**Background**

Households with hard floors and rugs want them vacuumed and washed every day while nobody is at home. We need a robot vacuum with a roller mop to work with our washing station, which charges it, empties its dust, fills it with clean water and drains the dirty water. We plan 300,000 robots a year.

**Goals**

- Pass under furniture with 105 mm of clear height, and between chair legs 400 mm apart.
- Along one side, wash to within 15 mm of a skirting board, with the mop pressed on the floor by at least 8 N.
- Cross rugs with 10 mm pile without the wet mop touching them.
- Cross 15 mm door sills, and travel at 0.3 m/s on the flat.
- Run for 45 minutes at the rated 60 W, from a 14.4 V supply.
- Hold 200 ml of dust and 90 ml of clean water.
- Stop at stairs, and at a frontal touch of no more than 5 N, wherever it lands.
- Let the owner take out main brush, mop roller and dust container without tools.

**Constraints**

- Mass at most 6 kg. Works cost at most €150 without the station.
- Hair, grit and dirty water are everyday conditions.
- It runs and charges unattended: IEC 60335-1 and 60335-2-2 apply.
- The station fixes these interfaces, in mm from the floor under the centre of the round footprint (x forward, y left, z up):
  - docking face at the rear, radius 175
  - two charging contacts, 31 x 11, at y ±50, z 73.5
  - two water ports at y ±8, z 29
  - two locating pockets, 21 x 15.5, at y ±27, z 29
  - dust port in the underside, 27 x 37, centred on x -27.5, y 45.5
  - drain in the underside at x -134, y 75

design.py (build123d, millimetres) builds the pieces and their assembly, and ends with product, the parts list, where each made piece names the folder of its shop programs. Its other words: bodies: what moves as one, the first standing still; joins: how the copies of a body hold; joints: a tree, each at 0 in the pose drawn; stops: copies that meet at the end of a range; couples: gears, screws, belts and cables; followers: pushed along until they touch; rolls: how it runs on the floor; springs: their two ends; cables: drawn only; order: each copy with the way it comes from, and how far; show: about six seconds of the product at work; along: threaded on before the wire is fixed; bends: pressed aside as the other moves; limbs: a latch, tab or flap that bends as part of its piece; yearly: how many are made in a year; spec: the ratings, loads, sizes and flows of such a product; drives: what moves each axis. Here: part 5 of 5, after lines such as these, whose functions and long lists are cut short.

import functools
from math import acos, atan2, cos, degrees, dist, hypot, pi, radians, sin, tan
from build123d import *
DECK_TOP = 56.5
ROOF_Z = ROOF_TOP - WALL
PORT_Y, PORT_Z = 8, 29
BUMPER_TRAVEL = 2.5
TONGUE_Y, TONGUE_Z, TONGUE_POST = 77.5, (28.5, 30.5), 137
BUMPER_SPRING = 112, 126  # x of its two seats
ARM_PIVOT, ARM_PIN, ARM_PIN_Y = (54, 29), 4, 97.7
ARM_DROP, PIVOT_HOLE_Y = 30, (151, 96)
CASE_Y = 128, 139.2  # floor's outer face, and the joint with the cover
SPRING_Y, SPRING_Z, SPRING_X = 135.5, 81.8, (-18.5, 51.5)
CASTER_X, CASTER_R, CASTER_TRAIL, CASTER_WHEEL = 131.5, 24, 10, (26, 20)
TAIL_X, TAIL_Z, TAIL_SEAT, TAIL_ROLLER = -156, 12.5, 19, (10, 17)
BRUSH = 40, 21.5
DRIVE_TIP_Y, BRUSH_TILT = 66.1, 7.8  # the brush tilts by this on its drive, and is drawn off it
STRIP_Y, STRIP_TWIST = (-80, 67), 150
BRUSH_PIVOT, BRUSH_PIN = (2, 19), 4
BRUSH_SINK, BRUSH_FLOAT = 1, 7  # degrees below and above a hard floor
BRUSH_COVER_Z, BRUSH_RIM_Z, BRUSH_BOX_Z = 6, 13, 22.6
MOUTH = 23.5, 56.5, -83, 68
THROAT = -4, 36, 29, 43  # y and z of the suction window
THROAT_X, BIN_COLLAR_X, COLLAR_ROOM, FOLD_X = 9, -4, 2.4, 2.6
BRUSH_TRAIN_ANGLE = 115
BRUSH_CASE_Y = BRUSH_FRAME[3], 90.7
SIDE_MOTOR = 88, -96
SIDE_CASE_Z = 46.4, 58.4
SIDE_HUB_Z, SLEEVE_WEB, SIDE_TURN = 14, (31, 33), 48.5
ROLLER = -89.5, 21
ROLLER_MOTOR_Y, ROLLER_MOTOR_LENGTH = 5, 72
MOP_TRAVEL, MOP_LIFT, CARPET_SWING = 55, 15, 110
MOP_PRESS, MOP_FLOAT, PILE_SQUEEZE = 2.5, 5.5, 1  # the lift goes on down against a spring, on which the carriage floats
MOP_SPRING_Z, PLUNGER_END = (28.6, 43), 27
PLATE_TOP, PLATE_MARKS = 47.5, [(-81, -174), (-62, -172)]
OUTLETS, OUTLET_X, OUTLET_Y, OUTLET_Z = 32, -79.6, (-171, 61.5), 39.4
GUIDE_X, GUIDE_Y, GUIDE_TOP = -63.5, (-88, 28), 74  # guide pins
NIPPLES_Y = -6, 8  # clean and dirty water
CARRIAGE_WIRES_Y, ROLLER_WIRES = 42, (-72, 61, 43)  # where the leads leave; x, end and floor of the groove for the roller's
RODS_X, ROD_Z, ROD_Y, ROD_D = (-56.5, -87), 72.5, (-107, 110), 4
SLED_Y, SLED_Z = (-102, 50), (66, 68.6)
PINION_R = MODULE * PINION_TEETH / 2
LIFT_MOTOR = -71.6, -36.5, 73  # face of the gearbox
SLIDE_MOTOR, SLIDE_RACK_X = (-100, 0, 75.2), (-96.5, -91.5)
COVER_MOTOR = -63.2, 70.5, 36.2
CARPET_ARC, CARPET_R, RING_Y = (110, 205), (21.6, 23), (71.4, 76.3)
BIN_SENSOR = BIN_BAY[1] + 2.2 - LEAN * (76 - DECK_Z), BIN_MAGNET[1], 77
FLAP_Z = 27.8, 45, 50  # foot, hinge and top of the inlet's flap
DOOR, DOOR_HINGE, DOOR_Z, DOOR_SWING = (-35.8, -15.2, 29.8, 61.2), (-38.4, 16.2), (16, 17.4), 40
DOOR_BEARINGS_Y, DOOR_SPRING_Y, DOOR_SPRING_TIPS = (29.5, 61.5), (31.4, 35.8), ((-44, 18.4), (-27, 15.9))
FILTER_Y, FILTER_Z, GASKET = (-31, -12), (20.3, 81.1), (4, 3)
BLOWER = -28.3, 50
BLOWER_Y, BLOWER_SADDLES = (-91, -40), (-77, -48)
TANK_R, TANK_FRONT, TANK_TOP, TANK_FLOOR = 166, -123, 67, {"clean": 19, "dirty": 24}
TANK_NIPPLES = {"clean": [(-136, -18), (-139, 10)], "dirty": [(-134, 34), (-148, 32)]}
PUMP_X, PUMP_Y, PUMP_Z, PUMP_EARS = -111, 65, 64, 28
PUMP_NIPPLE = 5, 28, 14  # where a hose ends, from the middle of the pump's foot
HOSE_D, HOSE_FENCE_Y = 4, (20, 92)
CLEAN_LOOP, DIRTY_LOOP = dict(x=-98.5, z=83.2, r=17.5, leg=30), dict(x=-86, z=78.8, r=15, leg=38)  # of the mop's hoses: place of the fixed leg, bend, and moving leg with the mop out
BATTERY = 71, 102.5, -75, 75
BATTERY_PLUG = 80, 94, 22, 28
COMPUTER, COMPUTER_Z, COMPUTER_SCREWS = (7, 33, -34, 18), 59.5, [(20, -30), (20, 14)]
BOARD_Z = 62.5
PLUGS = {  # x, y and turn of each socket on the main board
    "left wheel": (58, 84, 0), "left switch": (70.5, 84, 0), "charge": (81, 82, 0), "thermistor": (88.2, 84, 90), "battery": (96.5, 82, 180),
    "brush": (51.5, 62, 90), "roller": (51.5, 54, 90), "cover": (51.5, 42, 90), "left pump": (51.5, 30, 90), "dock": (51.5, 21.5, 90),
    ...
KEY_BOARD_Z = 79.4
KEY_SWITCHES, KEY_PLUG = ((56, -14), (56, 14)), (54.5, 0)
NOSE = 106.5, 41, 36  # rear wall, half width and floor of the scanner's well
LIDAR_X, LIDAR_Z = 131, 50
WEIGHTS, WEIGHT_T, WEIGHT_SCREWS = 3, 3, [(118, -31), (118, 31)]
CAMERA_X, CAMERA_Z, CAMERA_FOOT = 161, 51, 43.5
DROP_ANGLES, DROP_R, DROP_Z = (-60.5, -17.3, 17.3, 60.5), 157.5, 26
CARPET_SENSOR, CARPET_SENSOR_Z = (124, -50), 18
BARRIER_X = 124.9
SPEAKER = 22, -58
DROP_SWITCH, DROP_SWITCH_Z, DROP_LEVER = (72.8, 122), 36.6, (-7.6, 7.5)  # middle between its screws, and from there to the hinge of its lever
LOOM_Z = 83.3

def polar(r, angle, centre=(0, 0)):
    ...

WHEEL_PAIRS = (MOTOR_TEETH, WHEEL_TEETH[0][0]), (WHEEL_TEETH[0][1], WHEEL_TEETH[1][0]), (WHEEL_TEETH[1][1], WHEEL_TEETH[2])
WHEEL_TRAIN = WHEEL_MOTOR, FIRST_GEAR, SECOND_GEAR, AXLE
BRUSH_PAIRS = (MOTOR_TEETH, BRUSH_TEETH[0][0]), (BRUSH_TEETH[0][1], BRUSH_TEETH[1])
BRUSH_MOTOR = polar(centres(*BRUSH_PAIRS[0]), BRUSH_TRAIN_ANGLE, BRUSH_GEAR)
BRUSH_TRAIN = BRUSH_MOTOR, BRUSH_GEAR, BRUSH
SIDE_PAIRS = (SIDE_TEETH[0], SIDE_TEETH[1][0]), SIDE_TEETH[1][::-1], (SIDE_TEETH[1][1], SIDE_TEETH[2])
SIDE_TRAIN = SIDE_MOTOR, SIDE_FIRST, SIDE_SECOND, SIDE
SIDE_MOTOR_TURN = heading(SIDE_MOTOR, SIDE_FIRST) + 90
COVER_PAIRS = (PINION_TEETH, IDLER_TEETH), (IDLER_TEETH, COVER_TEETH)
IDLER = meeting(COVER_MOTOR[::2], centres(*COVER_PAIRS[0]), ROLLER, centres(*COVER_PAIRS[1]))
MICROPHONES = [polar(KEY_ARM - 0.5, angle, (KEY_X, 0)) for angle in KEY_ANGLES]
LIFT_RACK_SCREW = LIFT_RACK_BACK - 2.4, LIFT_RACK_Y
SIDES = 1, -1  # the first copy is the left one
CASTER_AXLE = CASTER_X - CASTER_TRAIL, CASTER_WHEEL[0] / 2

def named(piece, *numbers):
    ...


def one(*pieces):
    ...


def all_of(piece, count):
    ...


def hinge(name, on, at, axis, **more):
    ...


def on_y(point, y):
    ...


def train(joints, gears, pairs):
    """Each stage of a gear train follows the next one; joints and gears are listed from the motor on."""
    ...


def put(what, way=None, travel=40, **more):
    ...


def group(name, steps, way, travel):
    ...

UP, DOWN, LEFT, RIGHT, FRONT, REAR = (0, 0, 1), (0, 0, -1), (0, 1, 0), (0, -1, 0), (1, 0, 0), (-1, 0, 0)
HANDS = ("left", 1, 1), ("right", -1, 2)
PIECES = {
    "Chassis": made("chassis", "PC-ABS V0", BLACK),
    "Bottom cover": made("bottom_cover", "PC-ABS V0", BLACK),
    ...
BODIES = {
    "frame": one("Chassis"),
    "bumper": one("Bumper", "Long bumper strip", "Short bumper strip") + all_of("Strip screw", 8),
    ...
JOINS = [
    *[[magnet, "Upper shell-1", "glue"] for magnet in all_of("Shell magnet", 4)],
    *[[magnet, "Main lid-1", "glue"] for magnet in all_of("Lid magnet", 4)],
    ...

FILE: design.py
JOINTS = [
    {"name": "bumper", "type": "slide", "on": "frame", "moves": "bumper", "at": [TONGUE_POST, 0, TONGUE_Z[0]], "axis": list(REAR), "range": [0, BUMPER_TRAVEL]},
    hinge("caster", "frame", (CASTER_X, 0, NOSE[2]), UP),
    hinge("caster wheel", "caster", on_y(CASTER_AXLE, 0), LEFT),
    hinge("tail roller", "frame", (TAIL_X, 0, TAIL_Z), LEFT),
    hinge("brush deck", "frame", on_y(BRUSH_PIVOT, 0), RIGHT, range=[-BRUSH_SINK, BRUSH_FLOAT], holds_by="load"),
    *[hinge(name, "brush deck", on_y(axis, BRUSH_CASE_Y[0]), LEFT) for name, axis in zip(("brush rotor", "brush gear", "main brush"), BRUSH_TRAIN)],
    *[hinge(name, "frame", (*axis, SIDE_CASE_Z[0]), UP) for name, axis in zip(("side rotor", "side first gear", "side second gear", "side brush"), SIDE_TRAIN)],
    {"name": "mop slide", "type": "slide", "on": "frame", "moves": "mop slide", "at": [RODS_X[0], 0, ROD_Z], "axis": list(LEFT), "range": [0, MOP_TRAVEL]},
    {"name": "mop lift", "type": "slide", "on": "mop slide", "moves": "mop lift", "at": [GUIDE_X, GUIDE_Y[0], PLATE_TOP], "axis": list(UP), "range": [-MOP_PRESS, MOP_LIFT]},
    {"name": "mop float", "type": "slide", "on": "mop lift", "moves": "mop float", "at": [*LIFT_RACK_SCREW, MOP_SPRING_Z[1]], "axis": list(UP), "range": [0, MOP_FLOAT]},
    hinge("slide rotor", "frame", SLIDE_MOTOR, FRONT),
    hinge("lift rotor", "mop slide", LIFT_MOTOR, LEFT),
    hinge("mop roller", "mop float", on_y(ROLLER, ROLLER_MOTOR_Y), LEFT),
    hinge("carpet cover", "mop float", on_y(ROLLER, RING_Y[0]), RIGHT, range=[0, CARPET_SWING], after={"mop lift": MOP_LIFT}),
    hinge("idler", "mop float", on_y(IDLER, RING_Y[1]), RIGHT),
    hinge("cover rotor", "mop float", COVER_MOTOR, RIGHT),
    hinge("blower", "frame", on_y(BLOWER, BLOWER_Y[1]), LEFT),
    hinge("dust door", "frame", on_y(DOOR_HINGE, DOOR_BEARINGS_Y[0]), LEFT, range=[0, DOOR_SWING]),
]

LIMBS = [{"name": "inlet flap", "of": "Inlet flap-1", "box": [[THROAT[0] - 2, FLAP_Z[0] - 1, -1], [THROAT[1] + 2, FLAP_Z[1], 1]],
          "at": [BIN_COLLAR_X - 2.1, 0, FLAP_Z[1]], "axis": list(LEFT), "range": [0, 70]}]

STOPS = [{"joint": joint, "at": at, "between": one(a, b)} for joint, at, a, b in (
    ("bumper", 0, "Long bumper strip", "Chassis"), ("bumper", BUMPER_TRAVEL, "Long bumper strip", "Chassis"),
    ("brush deck", -BRUSH_SINK, "Brush housing", "Bottom cover"), ("brush deck", BRUSH_FLOAT, "Brush housing", "Chassis"),
    ("mop slide", 0, "Sled", "Chassis"), ("mop slide", MOP_TRAVEL, "Sled", "Chassis"),
    ("mop lift", -MOP_PRESS, "Lift rack", "Sled"), ("mop lift", MOP_LIFT, "Mop top plate", "Sled"),
    ("mop float", 0, "Mop carriage", "Rack washer"), ("mop float", MOP_FLOAT, "Mop top plate", "Lift rack"),
    ("carpet cover", 0, "Ring gear", "Roller mount"), ("carpet cover", CARPET_SWING, "Ring gear", "Roller mount"),
    ("dust door", 0, "Door seal", "Dust bin"), ("dust door", DOOR_SWING, "Dust door", "Dust bin"))]

COUPLES = [
    *train(("brush rotor", "brush gear", "main brush"), ["Motor pinion-3", "Brush gear-1", "Brush drive-1"], BRUSH_PAIRS),
    *train(("side rotor", "side first gear", "side second gear", "side brush"), ["Side pinion-1", "Side gear-1", "Side gear-2", "Side shaft-1"], SIDE_PAIRS),
    *train(("cover rotor", "idler", "carpet cover"), one("Pinion", "Idler", "Ring gear"), COVER_PAIRS),
    {"follows": "slide rotor", "drive": "mop slide", "ratio": degrees(1 / PINION_R), "between": ["Pinion-3", "Sled-1"]},
    {"follows": "lift rotor", "drive": "mop lift", "ratio": -degrees(1 / PINION_R), "between": ["Pinion-2", "Lift rack-1"]},
]

DRIVES = [{"joint": joint, "by": one(fixed, moving), "rated": rated, "peak": peak, "speed": speed} for joint, fixed, moving, rated, peak, speed in (
    ("main brush", "Brush motor", "Brush rotor", 0.07, 0.3, 6200), ("side brush", "Side motor", "Side rotor", 0.04, 0.12, 880),
    ("mop roller", "Roller motor", "Roller motor shaft", 0.35, 0.9, 1320), ("mop slide", "Slide motor", "Slide motor shaft", 8, 20, 35),
    ("mop lift", "Lift motor", "Lift motor shaft", 16, 30, 17), ("carpet cover", "Cover motor", "Cover motor shaft", 0.13, 0.3, 115),
    ("blower", "Blower", "Blower impeller", 0.005, 0.008, 900000))]

SPRINGS = [{"copy": f"Bumper spring-{k}", "from": ["frame", [BUMPER_SPRING[0], side * TONGUE_Y, sum(TONGUE_Z) / 2]], "to": ["bumper", [BUMPER_SPRING[1], side * TONGUE_Y, sum(TONGUE_Z) / 2]]}
           for _, side, k in HANDS]
SPRINGS += [{"copy": "Mop spring-1", "from": ["mop float", [*LIFT_RACK_SCREW, MOP_SPRING_Z[0]]], "to": ["mop lift", [*LIFT_RACK_SCREW, MOP_SPRING_Z[1]]]},
            {"copy": "Door spring-1", "from": ["frame", list(on_y(DOOR_SPRING_TIPS[0], DOOR_SPRING_Y[0] + 0.3))], "to": ["dust door", list(on_y(DOOR_SPRING_TIPS[1], DOOR_SPRING_Y[1] - 0.3))]}]

WHEEL_ORDER, FOLLOWERS = [], []
for hand, side, k in HANDS:
    arm, wheel, lever, out, inboard = f"{hand} arm", f"{hand} wheel", f"{hand} switch", (0, side, 0), (0, -side, 0)
    case, cover = one(f"{hand.title()} wheel case", f"{hand.title()} wheel cover")
    stages = [f"{hand} rotor", f"{hand} first gear", f"{hand} second gear", wheel]
    gears = [f"{name}-{k}" for name in ("Motor pinion", "First wheel gear", "Second wheel gear", "Axle gear")]
    can, rotor, axle, inner, outer, bush, hub, tyre = [f"{name}-{k}" for name in ("Wheel motor", "Wheel rotor", "Axle", "Wheel bearing inner", "Wheel bearing outer", "Axle bush", "Wheel hub", "Tyre")]
    pins, motor_screws, case_screws = named("Wheel gear pin", 2 * k - 1, 2 * k), named("Wheel motor screw", 2 * k - 1, 2 * k), named("Wheel case screw", *range(4 * k - 3, 4 * k + 1))
    BODIES |= {arm: [case, cover, can, outer, bush, *pins, *motor_screws, *case_screws], stages[0]: [rotor, gears[0]], stages[1]: gears[1:2], stages[2]: gears[2:3],
               wheel: [hub, tyre, axle, inner, gears[3]], lever: [f"Switch lever-{k}"]}
    JOINS += [[a, b, "press"] for a, b in ((outer, case), (bush, cover), (pins[0], case), (pins[1], case), (gears[0], rotor), (gears[3], axle), (inner, axle), (hub, axle))]
    JOINS += [[tyre, hub, "overmould"], [f"Arm pin-{k}", "Chassis-1", "press"]]
    JOINTS += [hinge(arm, "frame", on_y(ARM_PIVOT, side * CASE_Y[0]), RIGHT, range=[0, ARM_DROP], lifted=True)]
    JOINTS += [hinge(name, arm, on_y(axis, side * CASE_Y[0]), LEFT) for name, axis in zip(stages, WHEEL_TRAIN)]
    JOINTS += [hinge(lever, "frame", (DROP_SWITCH[0] + DROP_LEVER[0], side * (DROP_SWITCH[1] + DROP_LEVER[1]), DROP_SWITCH_Z), (0, 0, -side), range=[0, 14])]
    FOLLOWERS += [{"joint": lever, "between": [f"Switch lever-{k}", case], "toward": 1}]
    STOPS += [{"joint": arm, "at": 0, "between": [cover, "Chassis-1"]}, {"joint": arm, "at": ARM_DROP, "between": [cover, "Chassis-1"]}]
    COUPLES += train(stages, gears, WHEEL_PAIRS)
    DRIVES += [{"joint": wheel, "by": [can, rotor], "rated": 0.3, "peak": 0.8, "speed": 540}]
    SPRINGS += [{"copy": f"Wheel spring-{k}", "from": ["frame", [SPRING_X[0], side * SPRING_Y, SPRING_Z]], "to": [arm, [SPRING_X[1], side * SPRING_Y, SPRING_Z]]}]
    WHEEL_ORDER += group(arm, [
        put(case), put([inner, outer], out), put([can, rotor], inboard), put(motor_screws, out), put(gears[0], out), put(pins, out), put(axle, out, 50),
        put(gears[2], out), put(gears[1], out), put(gears[3], out), *group(f"{hand} cover", [put(cover), put(bush, inboard)], out, 30), put(case_screws, out),
        *group(f"{hand} tyre", [put(hub), put(tyre, in_place="poured")], inboard, 50)], DOWN, 100)
    WHEEL_ORDER += [put(f"Arm pin-{k}", out, 70), put([f"Wheel drop switch-{k}", f"Switch lever-{k}"], DOWN), put(named("Switch screw", 2 * k - 1, 2 * k), DOWN), put(f"Wheel spring-{k}", UP)]

ROLLER_ORDER = [
    put("Roller tube-1"), put("Roller socket-1", LEFT, 90), put("Mop pile-1", LEFT, 280),
    *group("roller plug", [put("Roller plug-1"), put(["End bearing inner-2", "End bearing outer-2"], RIGHT)], RIGHT, 30)]

CARRIAGE_ORDER = [
    put("Mop carriage-1"), put("Rear catch-1", DOWN),
    *group("cover drive", [put(one("Cover motor", "Cover motor shaft")), put("Motor seal-1", LEFT)], UP, 50), put("Pinion-1", LEFT),
    put("Scraper-1", DOWN), put(all_of("Scraper screw", 5), DOWN), put("Strainer-1", DOWN),
    *group("roller drive", [
        put("Roller mount-1"), put(one("Roller motor", "Roller motor shaft"), LEFT, 90), put(all_of("Roller motor screw", 2), RIGHT), put("Roller dog-1", RIGHT), put("Idler-1", RIGHT, 20),
        *group("carpet cover", [put("Ring gear-1"), put("Carpet cover-1", (*polar(1, sum(CARPET_ARC) / 2)[:1], 0, polar(1, sum(CARPET_ARC) / 2)[1]))], RIGHT, 90)], LEFT, 290),
    put("Outer ring-1", RIGHT), put("Mop top plate-1", UP), put("Motor cap-1", LEFT), put(all_of("Cap screw", 2), LEFT)]

BRUSH_ORDER = [
    put("Brush housing-1"), put("Brush pivot pin-1", RIGHT), put("Bellows-1", REAR),
    *group("brush gearbox", [
        put("Brush gear case-1"), put(one("Drive bearing inner", "Drive bearing outer"), LEFT), put(one("Brush motor", "Brush rotor"), RIGHT), put(all_of("Brush motor screw", 2), LEFT),
        put("Motor pinion-3", LEFT), put("Brush gear pin-1", LEFT), put("Brush drive-1", LEFT), put("Brush gear-1", LEFT)], LEFT, 60),
    put(all_of("Brush mount screw", 2), LEFT), put("Brush gear cover-1", LEFT), put(all_of("Brush case screw", 3), LEFT)]

MAIN_BRUSH_ORDER = [
    put("Brush core-1"), put("Brush blade-1", in_place="poured"),
    *[put(strip, LEFT, 160, lead=360 * (STRIP_Y[1] - STRIP_Y[0]) / STRIP_TWIST, at=list(on_y(BRUSH, 0))) for strip in all_of("Bristle strip", 2)],
    *group("brush plug", [put("Brush plug-1"), put(one("End bearing inner", "End bearing outer"), RIGHT)], RIGHT, 30),
    *group("end cap", [put("Brush end cap-1"), put("End pin-1", LEFT)], RIGHT, 30)]

ORDER = [
    put("Chassis-1"),
    *group("caster", [put("Caster fork-1"), put("Caster stem-1", DOWN, 50), put("Caster wheel-1", DOWN), put("Caster pin-1", LEFT, 50)], DOWN, 60), put("Caster clip-1", path=[[-8, 0, 0], [0, 0, 40]]),
    *group("tail", [put("Tail bracket-1"), put("Tail roller-1", DOWN), put("Tail pin-1", LEFT)], UP, 80), put(all_of("Tail screw", 2), DOWN),
    *group("sled", [put("Sled-1"), put(all_of("Guide pin", 2), UP, 60), put(all_of("Guide rod", 2), LEFT, 230)], UP, 70), put(all_of("Rod clamp", 2), UP), put(all_of("Rod clamp screw", 2), UP),
    *group("carriage", CARRIAGE_ORDER, DOWN, 70), put("Grommet-1", UP), put("Mop spring-1", UP, 60), put("Lift rack-1", UP, 60),
    put("Rack washer-1", DOWN), put("Rack screw-1", DOWN, 60), put("Drip tray-1", DOWN),
    put(one("Lift motor", "Lift motor shaft"), UP), put("Pinion-2", path=[[0, 8, 0], [0, 0, 30]]), put("Motor clamp-1", UP), put(all_of("Clamp screw", 2), UP),
    *group("clean tank", [put("Clean tank-1"), put("Clean tank lid-1", UP, 60), put("Tank vent-1", UP), put("Level sensor-1", REAR)], UP, 80),
    *group("dirty tank", [put("Dirty tank-1"), put("Dirty tank lid-1", UP), put("Tank vent-2", UP), put("Level sensor-2", RIGHT),
                          put("Drain fitting-1", DOWN), put("Drain valve-1", DOWN), put("Valve ring-1", DOWN)], UP, 80),
    put(all_of("Tank screw", 4), UP), put(all_of("Pump", 2), UP), put(all_of("Pump screw", 4), UP),
    *group("slide drive", [put(one("Slide motor", "Slide motor shaft")), put("Pinion-3", FRONT)], UP, 40), put("Motor clamp-2", UP), put(named("Clamp screw", 3, 4), UP),
    *group("blower", [put(one("Blower", "Blower impeller")), put("Blower sleeve-1", LEFT, 60)], UP, 70), put("Blower cover-1", UP), put(all_of("Blower screw", 2), UP),
    *group("side gearbox", [
        put("Side gear case-1"), put(one("Side motor", "Side rotor"), DOWN), put(all_of("Side motor screw", 2), UP), put("Side pinion-1", UP), put(all_of("Side gear pin", 2), UP),
        put("Side shaft-1", UP, 60), put("Side gear-2", UP), put("Side gear-1", UP), put("Side gear lid-1", UP)], UP, 70), put(all_of("Side case screw", 2), UP),
    *[put(plate, UP) for plate in all_of("Counterweight", WEIGHTS)], put(all_of("Weight screw", 2), UP),
    *group("camera", [put("Camera-1"), put("Camera window-1", FRONT)], UP, 50), put(all_of("Camera screw", 2), UP), put("Scanner-1", UP), put(all_of("Scanner screw", 3), UP),
    put(["Wall sensor-1", "Speaker-1", *all_of("Bumper sensor", 2)], UP), put(all_of("Sensor screw", 3), UP),
    put("Heat spreader-1", UP), put(all_of("Board pad", 2), UP), put("Main board-1", UP), put(all_of("Board screw", 6), UP),
    put("Computer-1", UP), put(all_of("Computer screw", 2), UP), put("Thermal pad-1", UP), put("Heat sink-1", UP), put(all_of("Sink screw", 4), UP),
    put(all_of("Drop sensor", 4) + one("Carpet sensor"), DOWN), put("Bin sensor-1", FRONT, 8),
    *group("brush deck", BRUSH_ORDER, DOWN, 90), put("Brush pivot pin-2", LEFT, 12), put("Pivot plate-1", DOWN), put(all_of("Plate screw", 2), DOWN), *WHEEL_ORDER,
    *group("shell", [
        put("Upper shell-1"), put(all_of("Shell magnet", 4), UP), put("Rear top panel-1", UP), put("Key trim-1", UP), put(all_of("Key screw", 3), DOWN), put(all_of("Microphone", 3), DOWN, 90),
        *group("key board", [put("Key board-1"), put(all_of("Touch foam", 4), UP)], DOWN, 90), put(all_of("Key board screw", 3), DOWN), put("Muffler-1", LEFT), put("Scanner window-1", DOWN),
        *group("dock panel", [put("Dock panel-1"), put("Dock window-1", REAR), put("Dock receiver-1", FRONT), put(all_of("Charging contact", 2) + all_of("Port valve", 2), REAR),
                              put(named("Valve ring", 2, 3), REAR)], REAR, 40),
        put(all_of("Panel screw", 2), DOWN, 80)], UP, 100), put(all_of("Shell screw", 6), DOWN, 80), put("Side window-1", RIGHT),
    put("Bumper-1", FRONT, 190), put(one("Long bumper strip", "Short bumper strip"), DOWN, 50), put(all_of("Strip screw", 8), DOWN), put(all_of("Bumper spring", 2), DOWN),
    *group("battery", [put("Battery-1"), put("Battery pad-1", UP), put("Battery plug-1", LEFT)], DOWN, 60), put("Side sleeve-1", DOWN, 50),
    put("Bottom cover-1", DOWN, 50), put(all_of("Cover screw", 10), DOWN),
    {"group": "brush", "steps": MAIN_BRUSH_ORDER},
    put("@brush", turn={"at": list(on_y(BRUSH, DRIVE_TIP_Y + 1.3)), "axis": list(FRONT), "angle": BRUSH_TILT}, path=[[0, *polar(-7, BRUSH_TILT)], [0, 0, -60]]),
    *group("brush cover", [put("Brush cover-1"), put(all_of("Felt strip", 2) + all_of("Felt pad", 3) + one("Brush lip"), DOWN)], DOWN, 40),
    *group("side brush", [put("Side brush-1"), put(one("Outer tuft", "Inner tuft"), (*polar(-1, SIDE_TURN), 0))], DOWN, 40), put("Side brush screw-1", DOWN),
    *group("roller", ROLLER_ORDER, RIGHT, 280),
    *group("mop end", [put("Mop latch-1"), put("Mop end cover-1", RIGHT), put("End pin-2", LEFT), put("Edge button-1", RIGHT), put("Edge pad-1", RIGHT)], RIGHT, 40),
    *group("bin", [
        put("Dust bin-1"), put("Inlet flap-1", path=[[-8, 0, 0], [0, 0, 70]]),
        *group("dust door", [put("Dust door-1"), put("Door seal-1", UP), put("Door spring-1", RIGHT, 12)], DOWN, 20), put(all_of("Door bearing", 2), DOWN),
        *group("filter", [put("Filter-1"), put("Filter gasket-1", RIGHT), put("Filter screen-1", LEFT)], UP, 80),
        *group("bin lid", [put("Bin lid-1"), put("Bin seal-1", DOWN), put("Bin magnet-1", UP), put("Bin bail-1", in_place="opened")], UP, 40)], UP, 90),
    *group("lid", [put("Main lid-1"), put(all_of("Lid magnet", 4), DOWN)], UP, 30),
]


def laid(d, finish, through):
    """Each entry is a body, a point on it, and the way that the cable runs there."""
    return {"d": d, "finish": finish, "through": [[body, [round(c, 2) for c in at], [round(c, 3) for c in Vector(way).normalized()]] for body, at, way in through]}


def cable(d, finish, leaves, points, enters):
    """A point is (x, y, z) on the frame, or (body, x, y, z)."""
    bodies = [point[0] if len(point) == 4 else "frame" for point in points]
    places = [Vector(point[-3:]) for point in points]
    ways = [Vector(leaves), *[(b - a).normalized() + (c - b).normalized() for a, b, c in zip(places, places[1:], places[2:])], Vector(enters)]
    return laid(d, finish, zip(bodies, places, ways))


def socket(name):
    return *PLUGS[name][:2], BOARD_Z + 4


def lead(d, plug, leaves, *points):
    """A jacketed lead of several cores, from a unit to its socket on the main board."""
    return cable(d, "black rubber", leaves, [*points, socket(plug)], DOWN)


def pair(d, plug, leaves, tags, *points):
    """A red and a black wire, from two tags and then side by side."""
    shifted = lambda point, by: (*point[:-3], *[c + by for c in point[-3:]])
    return [cable(d, f"{colour} rubber", leaves, [tag, *[shifted(point, side * 0.36 * d) for point in (*points, socket(plug))]], DOWN) for colour, side, tag in zip(("red", "black"), SIDES, tags)]


def ribbon(d, leaves, points, enters):
    """Supply, ground and signal, side by side."""
    return [cable(d, f"{colour} rubber", leaves, [(x + k * 0.72 * d, y + k * 0.72 * d, z) for x, y, z in points], enters) for k, colour in enumerate(("red", "black", "yellow"), -1)]


def hose(leaves, *points, enters=DOWN):
    return cable(HOSE_D, "white rubber", leaves, points, enters)


def pump_nipple(side, end):
    """Of the right (-1) or left (1) pump: the rear (-1) or front (1) one."""
    x, y, z = PUMP_NIPPLE
    return PUMP_X + end * x, side * (PUMP_Y - y), PUMP_Z + z


def bend(body, start, ahead, toward, r, angle):
    """An arc that leaves start along ahead."""
    ahead, toward = Vector(ahead), Vector(toward)
    return [(body, Vector(start) + (ahead * s + toward * (1 - c)) * r, ahead * c + toward * s) for c, s in (polar(1, turn) for turn in range(0, angle + 1, 30))]


def mop_hose(from_pump, nipple, x, z, r, leg):
    """Held on its two nipples alone. Its U lies loose over the sled and rolls half as far as the sled slides; it also takes up what the lift feeds through the sled's slot."""
    rise = z - SLED_Z[0]
    loop = bend("frame", (x, nipple + rise + leg, z), LEFT, FRONT, r, 180)
    drop = bend("mop slide", (GUIDE_X, nipple + rise, z), RIGHT, DOWN, rise, 90)
    return laid(HOSE_D, "white rubber", [*from_pump, *loop, *drop, ("mop float", (GUIDE_X, nipple, PLATE_TOP + 5), DOWN)])


def lane(y):
    """Over a wheel well, from the rear."""
    return (-30, y, LOOM_Z), (10, y, LOOM_Z)


def tags(motor, r, turn):
    return [polar(side * r, turn + 90, motor) for side in SIDES]


# Charge: 20 V from the station, through a 5 A fuse and a diode to the charger on the main board, 2 A to 16.8 V; the controller stops it when the pack is hot or cold.
#     The power switch enables the charger and the controller together, so the pack is never charged unwatched.
# 5 V, 1.4 A: step-down converter, switched on at the key board. 3.3 V, 0.4 A: regulator.
# VM: wheel, slide, lift and cover motors, each on a DRV8870 bridge, with its encoder (3.3 V) in the same six-core lead; brush, side brush and roller motors and both pumps, each on a
#     low-side switch through a pair of wires; blower, with its own driver, through a pair of wires and a two-core lead (speed, tacho).
#     Both brushes and the roller are stopped by their current when they jam. Slide, lift and cover find home on their stops, at the 0.22 A to which their bridges are limited.
# 5 V: scanner and computer (four cores, serial); the camera and the three microphones (supply, ground, and a lead with clock and data), through the computer; amplifier and speaker.
# 3.3 V: wall sensor (four cores, I2C); drop, carpet, bumper and bin sensors and dock receiver (three cores, one input each); both level sensors (four cores); wheel drop switches; key board (seven cores).
# The blower runs only with the bin in, and the pumps stop when the clean tank is empty or the dirty one full.
# The key, the drop sensors, the bumper and the wheel drop switches stop the drives through the controller; the power switch takes its supply away, and with it every gate signal.
BLOWER_WAY = (-39, -94.2, 72), (-40, -102, 78), (-28, -108, LOOM_Z), (10, -108, LOOM_Z), (30, -96, 82.5), (46, -66, 80)
PLUG_END = BATTERY[3] + 8, sum(BATTERY_PLUG[2:]) / 2
CABLES = [
    *pair(2.5, "battery", LEFT, [(x, *PLUG_END) for x in (91, 83)], (87, 93, 30), (87.5, 96, 42), (88, 96.5, 57), (89, 95, 69), (92, 87.5, 75.5)),  # AWG 16
    lead(1, "thermistor", LEFT, (87, *PLUG_END), (84, 95, 29), (82, 97, 42), (82, 97, 57), (83, 96, 70), (86.5, 89, 74)),
    cable(2.2, "red rubber", FRONT, [(-162, 48.5, 78.5), (-150, 52, 80), (-128, 88, 80), (-116, 106, 81), (-88, 127, 81), *lane(129), (55, 124, LOOM_Z), (74, 100, 82), (79, 82, BOARD_Z + 4)], DOWN),
    cable(2.2, "black rubber", FRONT, [(-162, -48.5, 78.5), (-154, -42, 76), (-162, -26, 72), (-164, -8, 64), (-163, 20, 66.5), (-157, 42, 73), (-129, 88, 76), (-115, 105, 77), (-88, 124, 78), *lane(126), (54, 121, LOOM_Z), (76, 97, 80),
                                       (83, 82, BOARD_Z + 4)], DOWN),
    lead(1.6, "dock", FRONT, (-165, 0, 71.5), (-160, 8, 72), (-159, 26, 71.5), (-152, 46, 73), (-127, 88, 73), (-110, 107, 74), (-70, 120, 81), *lane(123), (28, 112, LOOM_Z), (36, 80, 82), (43, 34, 80)),
    # Each wheel's lead slides in its hole, and draws on the loop beyond it
    *[lead(2.4, f"{hand} wheel", (-1, 0, 2), (f"{hand} arm", 40.5, side * 103.5, 70.5), (37, side * 105, 78), (44, side * 105, 83.2), (64, side * 110, 83), (78, side * 102, 80), (69, side * 91, 79))
      for hand, side, _ in HANDS],
    *[wire for hand, side, _ in HANDS for wire in pair(1, f"{hand} switch", FRONT, [(DROP_SWITCH[0] + 6.4, side * (DROP_SWITCH[1] - dy), DROP_SWITCH_Z) for dy in (0, 8)],
                                                       (84, side * 121, 43), (82.5, side * 123.5, 54), (82, side * 114, 68), (75, side * 92, 75))],
    *pair(1.4, "brush", RIGHT, [("brush deck", x, 39.2, z) for x, z in tags(BRUSH_MOTOR, 10.65, BRUSH_TRAIN_ANGLE + 90)], (29, 34.5, 57), (36, 33, 68), (44, 52, 77)),
    *pair(1.2, "side", DOWN, [(*tag, 31.6) for tag in tags(SIDE_MOTOR, 9, SIDE_MOTOR_TURN)], (85, -104, 31), (81, -118, 36), (83, -125, 47), (83, -125, 58), (84, -114, 70), (89, -82, 76)),
    *pair(1, "speaker", UP, [(SPEAKER[0] + 8, SPEAKER[1] + dy, DECK_TOP + 5.5) for dy in (3, 6)], (36, -51, 68), (43, -38, 71), (44, -16, 73), (47, -5, 75)),
    *pair(1.8, "blower", RIGHT, [(x, BLOWER_Y[0], 55) for x in (-35, -32)], (-36, -94.2, 62), *BLOWER_WAY),
    lead(1.4, "blower", RIGHT, (-37, BLOWER_Y[0], 52), (-42, -94.5, 60), *[(x - 3, y, z) for x, y, z in BLOWER_WAY]),
    *pair(1.2, "left pump", LEFT, [(PUMP_X + dx, 89, 74.5) for dx in (-5, 5)], (-106, 104, 79), (-80, 116, 82), *lane(119), (22, 110, LOOM_Z), (31, 80, 82), (43, 40, 78)),
    *pair(1.2, "right pump", RIGHT, [(PUMP_X + dx, -89, 74.5) for dx in (5, -5)], (-106, -104, 79), (-80, -114, 83), *lane(-114), (27, -104, LOOM_Z), (38, -75, 82), (45, -50, 78)),
    lead(2.4, "slide", REAR, (SLIDE_MOTOR[0] - 32, 0, 75.2), (-143, -6, 76), (-147, -34, 75), (-132, -85, 74), (-110, -114, 80), (-70, -122, 83), *lane(-122), (23, -112, LOOM_Z), (30, -80, 82.5), (42, -28, 78)),
    # The lift's lead lies in a loose loop beyond the rods, which the sled draws in; the cover's and the roller's pass under the hoses' loops
    lead(2.4, "lift", RIGHT, ("mop slide", LIFT_MOTOR[0], -68.5, 73), ("mop slide", -78, -85, 76), ("mop slide", -81, -100, 79.5), ("mop slide", -87, -121, 79), ("mop slide", -88, -134, 80.5),
         ("mop slide", -81, -146, 81.5), ("mop slide", -71, -147.5, 81.5), (-44, -119.5, 79.5), *lane(-118), (19, -108, LOOM_Z), (24, -80, 82.5), (42, -42, 78)),
    lead(2, "cover", UP, ("mop float", GUIDE_X, 41, COVER_MOTOR[2] + 6), ("mop float", GUIDE_X, 41, 49), ("mop slide", -64.6, 39, 61.5), ("mop slide", -65, 42, 69.5), ("mop slide", -66.5, 50, 73.8),
         (-70, 80, 74.5), (-72, 106, 82), (-55, 112, LOOM_Z), *lane(111), (19, 102, LOOM_Z), (26, 78, 83), (42, 50, 79)),
    *pair(1, "roller", LEFT, [("mop float", x, ROLLER_MOTOR_Y + ROLLER_MOTOR_LENGTH + 2.5, z) for x, z in tags(ROLLER, 9.3, 90)], ("mop float", -84, 83.5, 28), ("mop float", -70, 83, 37),
          *[("mop float", ROLLER_WIRES[0], y, z) for y, z in ((79, 43.4), (74, 44.3), (64.5, 44.4))], ("mop float", -69, ROLLER_WIRES[1], 44.4),
          *[("mop float", GUIDE_X, y, z) for y, z in ((55, 44.2), (48, 44.2), (44, 45), (43, 49))], ("mop slide", -64, 43, 66.5), ("mop slide", -66.5, 49, 71.2),
          (-77, 80, 73), (-75, 106, 82.5), (-57, 115, LOOM_Z), *lane(115), (21, 106, LOOM_Z), (30, 82, 79), (44, 61, 78)),
    lead(1.8, "scanner", REAR, (LIDAR_X - 12, 4, 53), (111, 7, 56), (109, 13, 66), (105, 21, 75)),
    cable(1.8, "black rubber", REAR, [(CAMERA_X - 10, 22, 52), (138, 31, 54), (116, 34, 62), (104, 32, 80), (62, 28, 82), (46, 18, 77), (44, 8, 65), (39, 4, 62.3), (COMPUTER[1], 3, COMPUTER_Z + 2.6)], REAR),
    lead(1.8, "camera", FRONT, (COMPUTER[1], 9, COMPUTER_Z + 2.6), (42, 13, 64), (44, 26, 75), (62, 35, 81), (93, 37, 79)),
    lead(1.8, "wall", UP, (40, -156, 62), (43, -153.5, 74), (48, -149.5, 82), (61, -142, 83), (72, -130, 83), (83, -86, 79)),
    *[lead(1.6, f"{hand} bumper", UP, (BARRIER_X, side * TONGUE_Y, DECK_TOP + 3), (120, side * 73, 72), (108, side * 62, 77)) for hand, side, _ in HANDS],
    *[lead(1.6, f"{hand} outer drop", UP, (*polar(DROP_R, side * DROP_ANGLES[3]), DROP_Z + 7), (78, side * 134.5, 43), (84, side * 128, 53), (92, side * 114, 70), (104, side * 78, 76))
      for hand, side, _ in HANDS],
    *[lead(1.6, f"{hand} inner drop", UP, (*polar(DROP_R, side * DROP_ANGLES[2]), DROP_Z + 7), (146, side * 46.5, 41), (139, side * 52, 49), (136, side * 54.5, 57), (122, side * 44, 64), (108, side * 42, 74))
      for hand, side, _ in HANDS],
    lead(1.6, "carpet", UP, (CARPET_SENSOR[0] + 2, CARPET_SENSOR[1] - 1, CARPET_SENSOR_Z + 9), (131, -55, 42), (136, -58, 56), (125, -61, 65), (107, -60, 72), (101, -53, 77)),
    *ribbon(0.8, FRONT, [(BIN_SENSOR[0] + 2, *BIN_SENSOR[1:]), (14, 74, 77), (38, 46, 73), (66, 24, 76), (86, -6, 74), (89, -28, 73), (91.5, -37, 73), socket("bin")], DOWN),
    cable(1.2, "black rubber", UP, [(-146.3, 17, 32), (-147.5, 20, 42), (-150, 25, 52)], UP),
    lead(1.4, "levels", UP, (-155, 25, 62), (-155.5, 25, 68), (-156, 34, 77), (-147, 54, 76), (-126, 84, 74.5), (-109, 104, 74), (-70, 110, 80), *lane(107.5), (15, 96, LOOM_Z), (22, 74, 83),
         (43, 38, 82), (70, 24, 77), (90, -6, 75), (92.5, -29, 73)),
    # The leads from the shell lie in loops, so that they are plugged while it stands beside the chassis
    lead(2, "keys", REAR, (*KEY_PLUG, KEY_BOARD_Z + 3.4), (46.5, -6, 82.5), (49, -27, 82), (64, -50, 81), (83, -54, 80), (91, -41, 79), (82, -25, 76), (68, -4, 75), (61.5, 9, 74)),
    *ribbon(0.6, DOWN, [(*MICROPHONES[0], ROOF_Z), (114, 22, 82.6), (123, 0, 82.6), (115, -21, 82.6), (MICROPHONES[2][0] + 0.8, MICROPHONES[2][1] + 0.8, ROOF_Z)], UP),
    *ribbon(0.6, DOWN, [(*MICROPHONES[1], ROOF_Z), (70, -4, 82.6), (90, -19, 82.6), (105, -24, 82.6), (MICROPHONES[2][0] - 0.8, MICROPHONES[2][1] + 0.8, ROOF_Z)], UP),
    *ribbon(0.6, DOWN, [(*MICROPHONES[2], ROOF_Z), (109, -32, 81.5), (97, -66, 83), (68, -66, 83.5), (56, -44, 79), (47, -26, 68), (42, -17, 63), (38, -14, 62.2),
                        (COMPUTER[1] - 0.4, -14, COMPUTER_Z + 2.6)], REAR),

    # Water: station to clean tank, to its pump, to the manifold; drip tray to the other pump, to the dirty tank; the station flushes that tank.
    # The pumps are alike and face each other, so the right one draws at its front nipple and the left one at its rear one.
    hose(FRONT, (-157, -PORT_Y, PORT_Z), (-149.5, -12, 42), (-153, -14, 70), (-148, -3, 83), (*TANK_NIPPLES["clean"][1], TANK_TOP + 7)),

    hose(UP, (*TANK_NIPPLES["clean"][0], TANK_TOP + 7), (-133, -18, 80.5), (-125, -17, 83), (-116, -18.5, 78.5), (-111.5, -24.5, 75), pump_nipple(-1, 1), enters=RIGHT),
    mop_hose([("frame", pump_nipple(-1, -1), LEFT), ("frame", (-103, -6, CLEAN_LOOP["z"]), (1, 4, 0))], NIPPLES_Y[0], **CLEAN_LOOP),  # over the slide's motor, behind its pinion
    mop_hose(bend("frame", pump_nipple(1, -1), RIGHT, FRONT, DIRTY_LOOP["r"], 150), NIPPLES_Y[1], **DIRTY_LOOP),
    hose(RIGHT, pump_nipple(1, 1), (-111, 23, 83), (-120.5, 19, 82), (-128.5, 22.5, 83), (-133, 31, 80.5), (*TANK_NIPPLES["dirty"][0], TANK_TOP + 7)),
    hose(FRONT, (-157, PORT_Y, PORT_Z), (-149.5, 5, 42), (-153, 7, 70), (-151, 20, 82.4), (*TANK_NIPPLES["dirty"][1], TANK_TOP + 7)),
]

product = {
    "name": "Robot vacuum with roller mop",
    "yearly": 300000,
    "pieces": PIECES,
    "bodies": BODIES,
    "joins": JOINS,
    "joints": JOINTS,
    "stops": STOPS,
    "couples": COUPLES,
    "followers": FOLLOWERS,
    "springs": SPRINGS,
    "limbs": LIMBS,
    "bends": [["Bellows-1", "Dust bin-1"]],
    "drives": DRIVES,
    "rolls": {"along": list(FRONT), "wheels": [["left wheel", "Tyre-1"], ["right wheel", "Tyre-2"], ["caster wheel", "Caster wheel-1"]]},
    "cables": CABLES,
    "order": ORDER,
    "show": [
        {"move": {"mop lift": -MOP_PRESS, "mop float": MOP_PRESS}, "seconds": 0.3},
        {"move": {"roll": 250, "side brush": 720, "main brush": 1440, "mop roller": -720, "blower": 3600}, "seconds": 2, "steady": True},
        {"move": {"mop slide": MOP_TRAVEL, "roll": 400, "side brush": 1260, "main brush": 2520, "mop roller": -1260}, "seconds": 1.5},
        {"move": {"mop lift": MOP_LIFT, "mop float": 0, "bumper": BUMPER_TRAVEL}, "seconds": 0.9},
        {"move": {"carpet cover": CARPET_SWING, "bumper": 0, "roll": 300}, "seconds": 1},
        {"move": {"carpet cover": 0, "roll": 150}, "seconds": 1},
        {"move": {"mop lift": 0, "mop slide": 0, "roll": 0}, "seconds": 1.6},
    ],
    "spec": {"size": [353, None, 95], "grams": 5400, "volts": 14.4, "watts": 60, "flows": [
        {"of": "air", "in": [MOUTH[0] + 1.5, 0, BRUSH_COVER_Z + 1], "out": [BLOWER[0], FILTER_Y[1] + 4, BLOWER[1]], "open": {"inlet flap": 70}},  # from the floor to the filter
        {"of": "water", "in": [GUIDE_X, NIPPLES_Y[0], PLATE_TOP + 4], "out": [OUTLET_X, OUTLET_Y[0], OUTLET_Z + 2]}]},  # from the hose to the farthest outlet
}
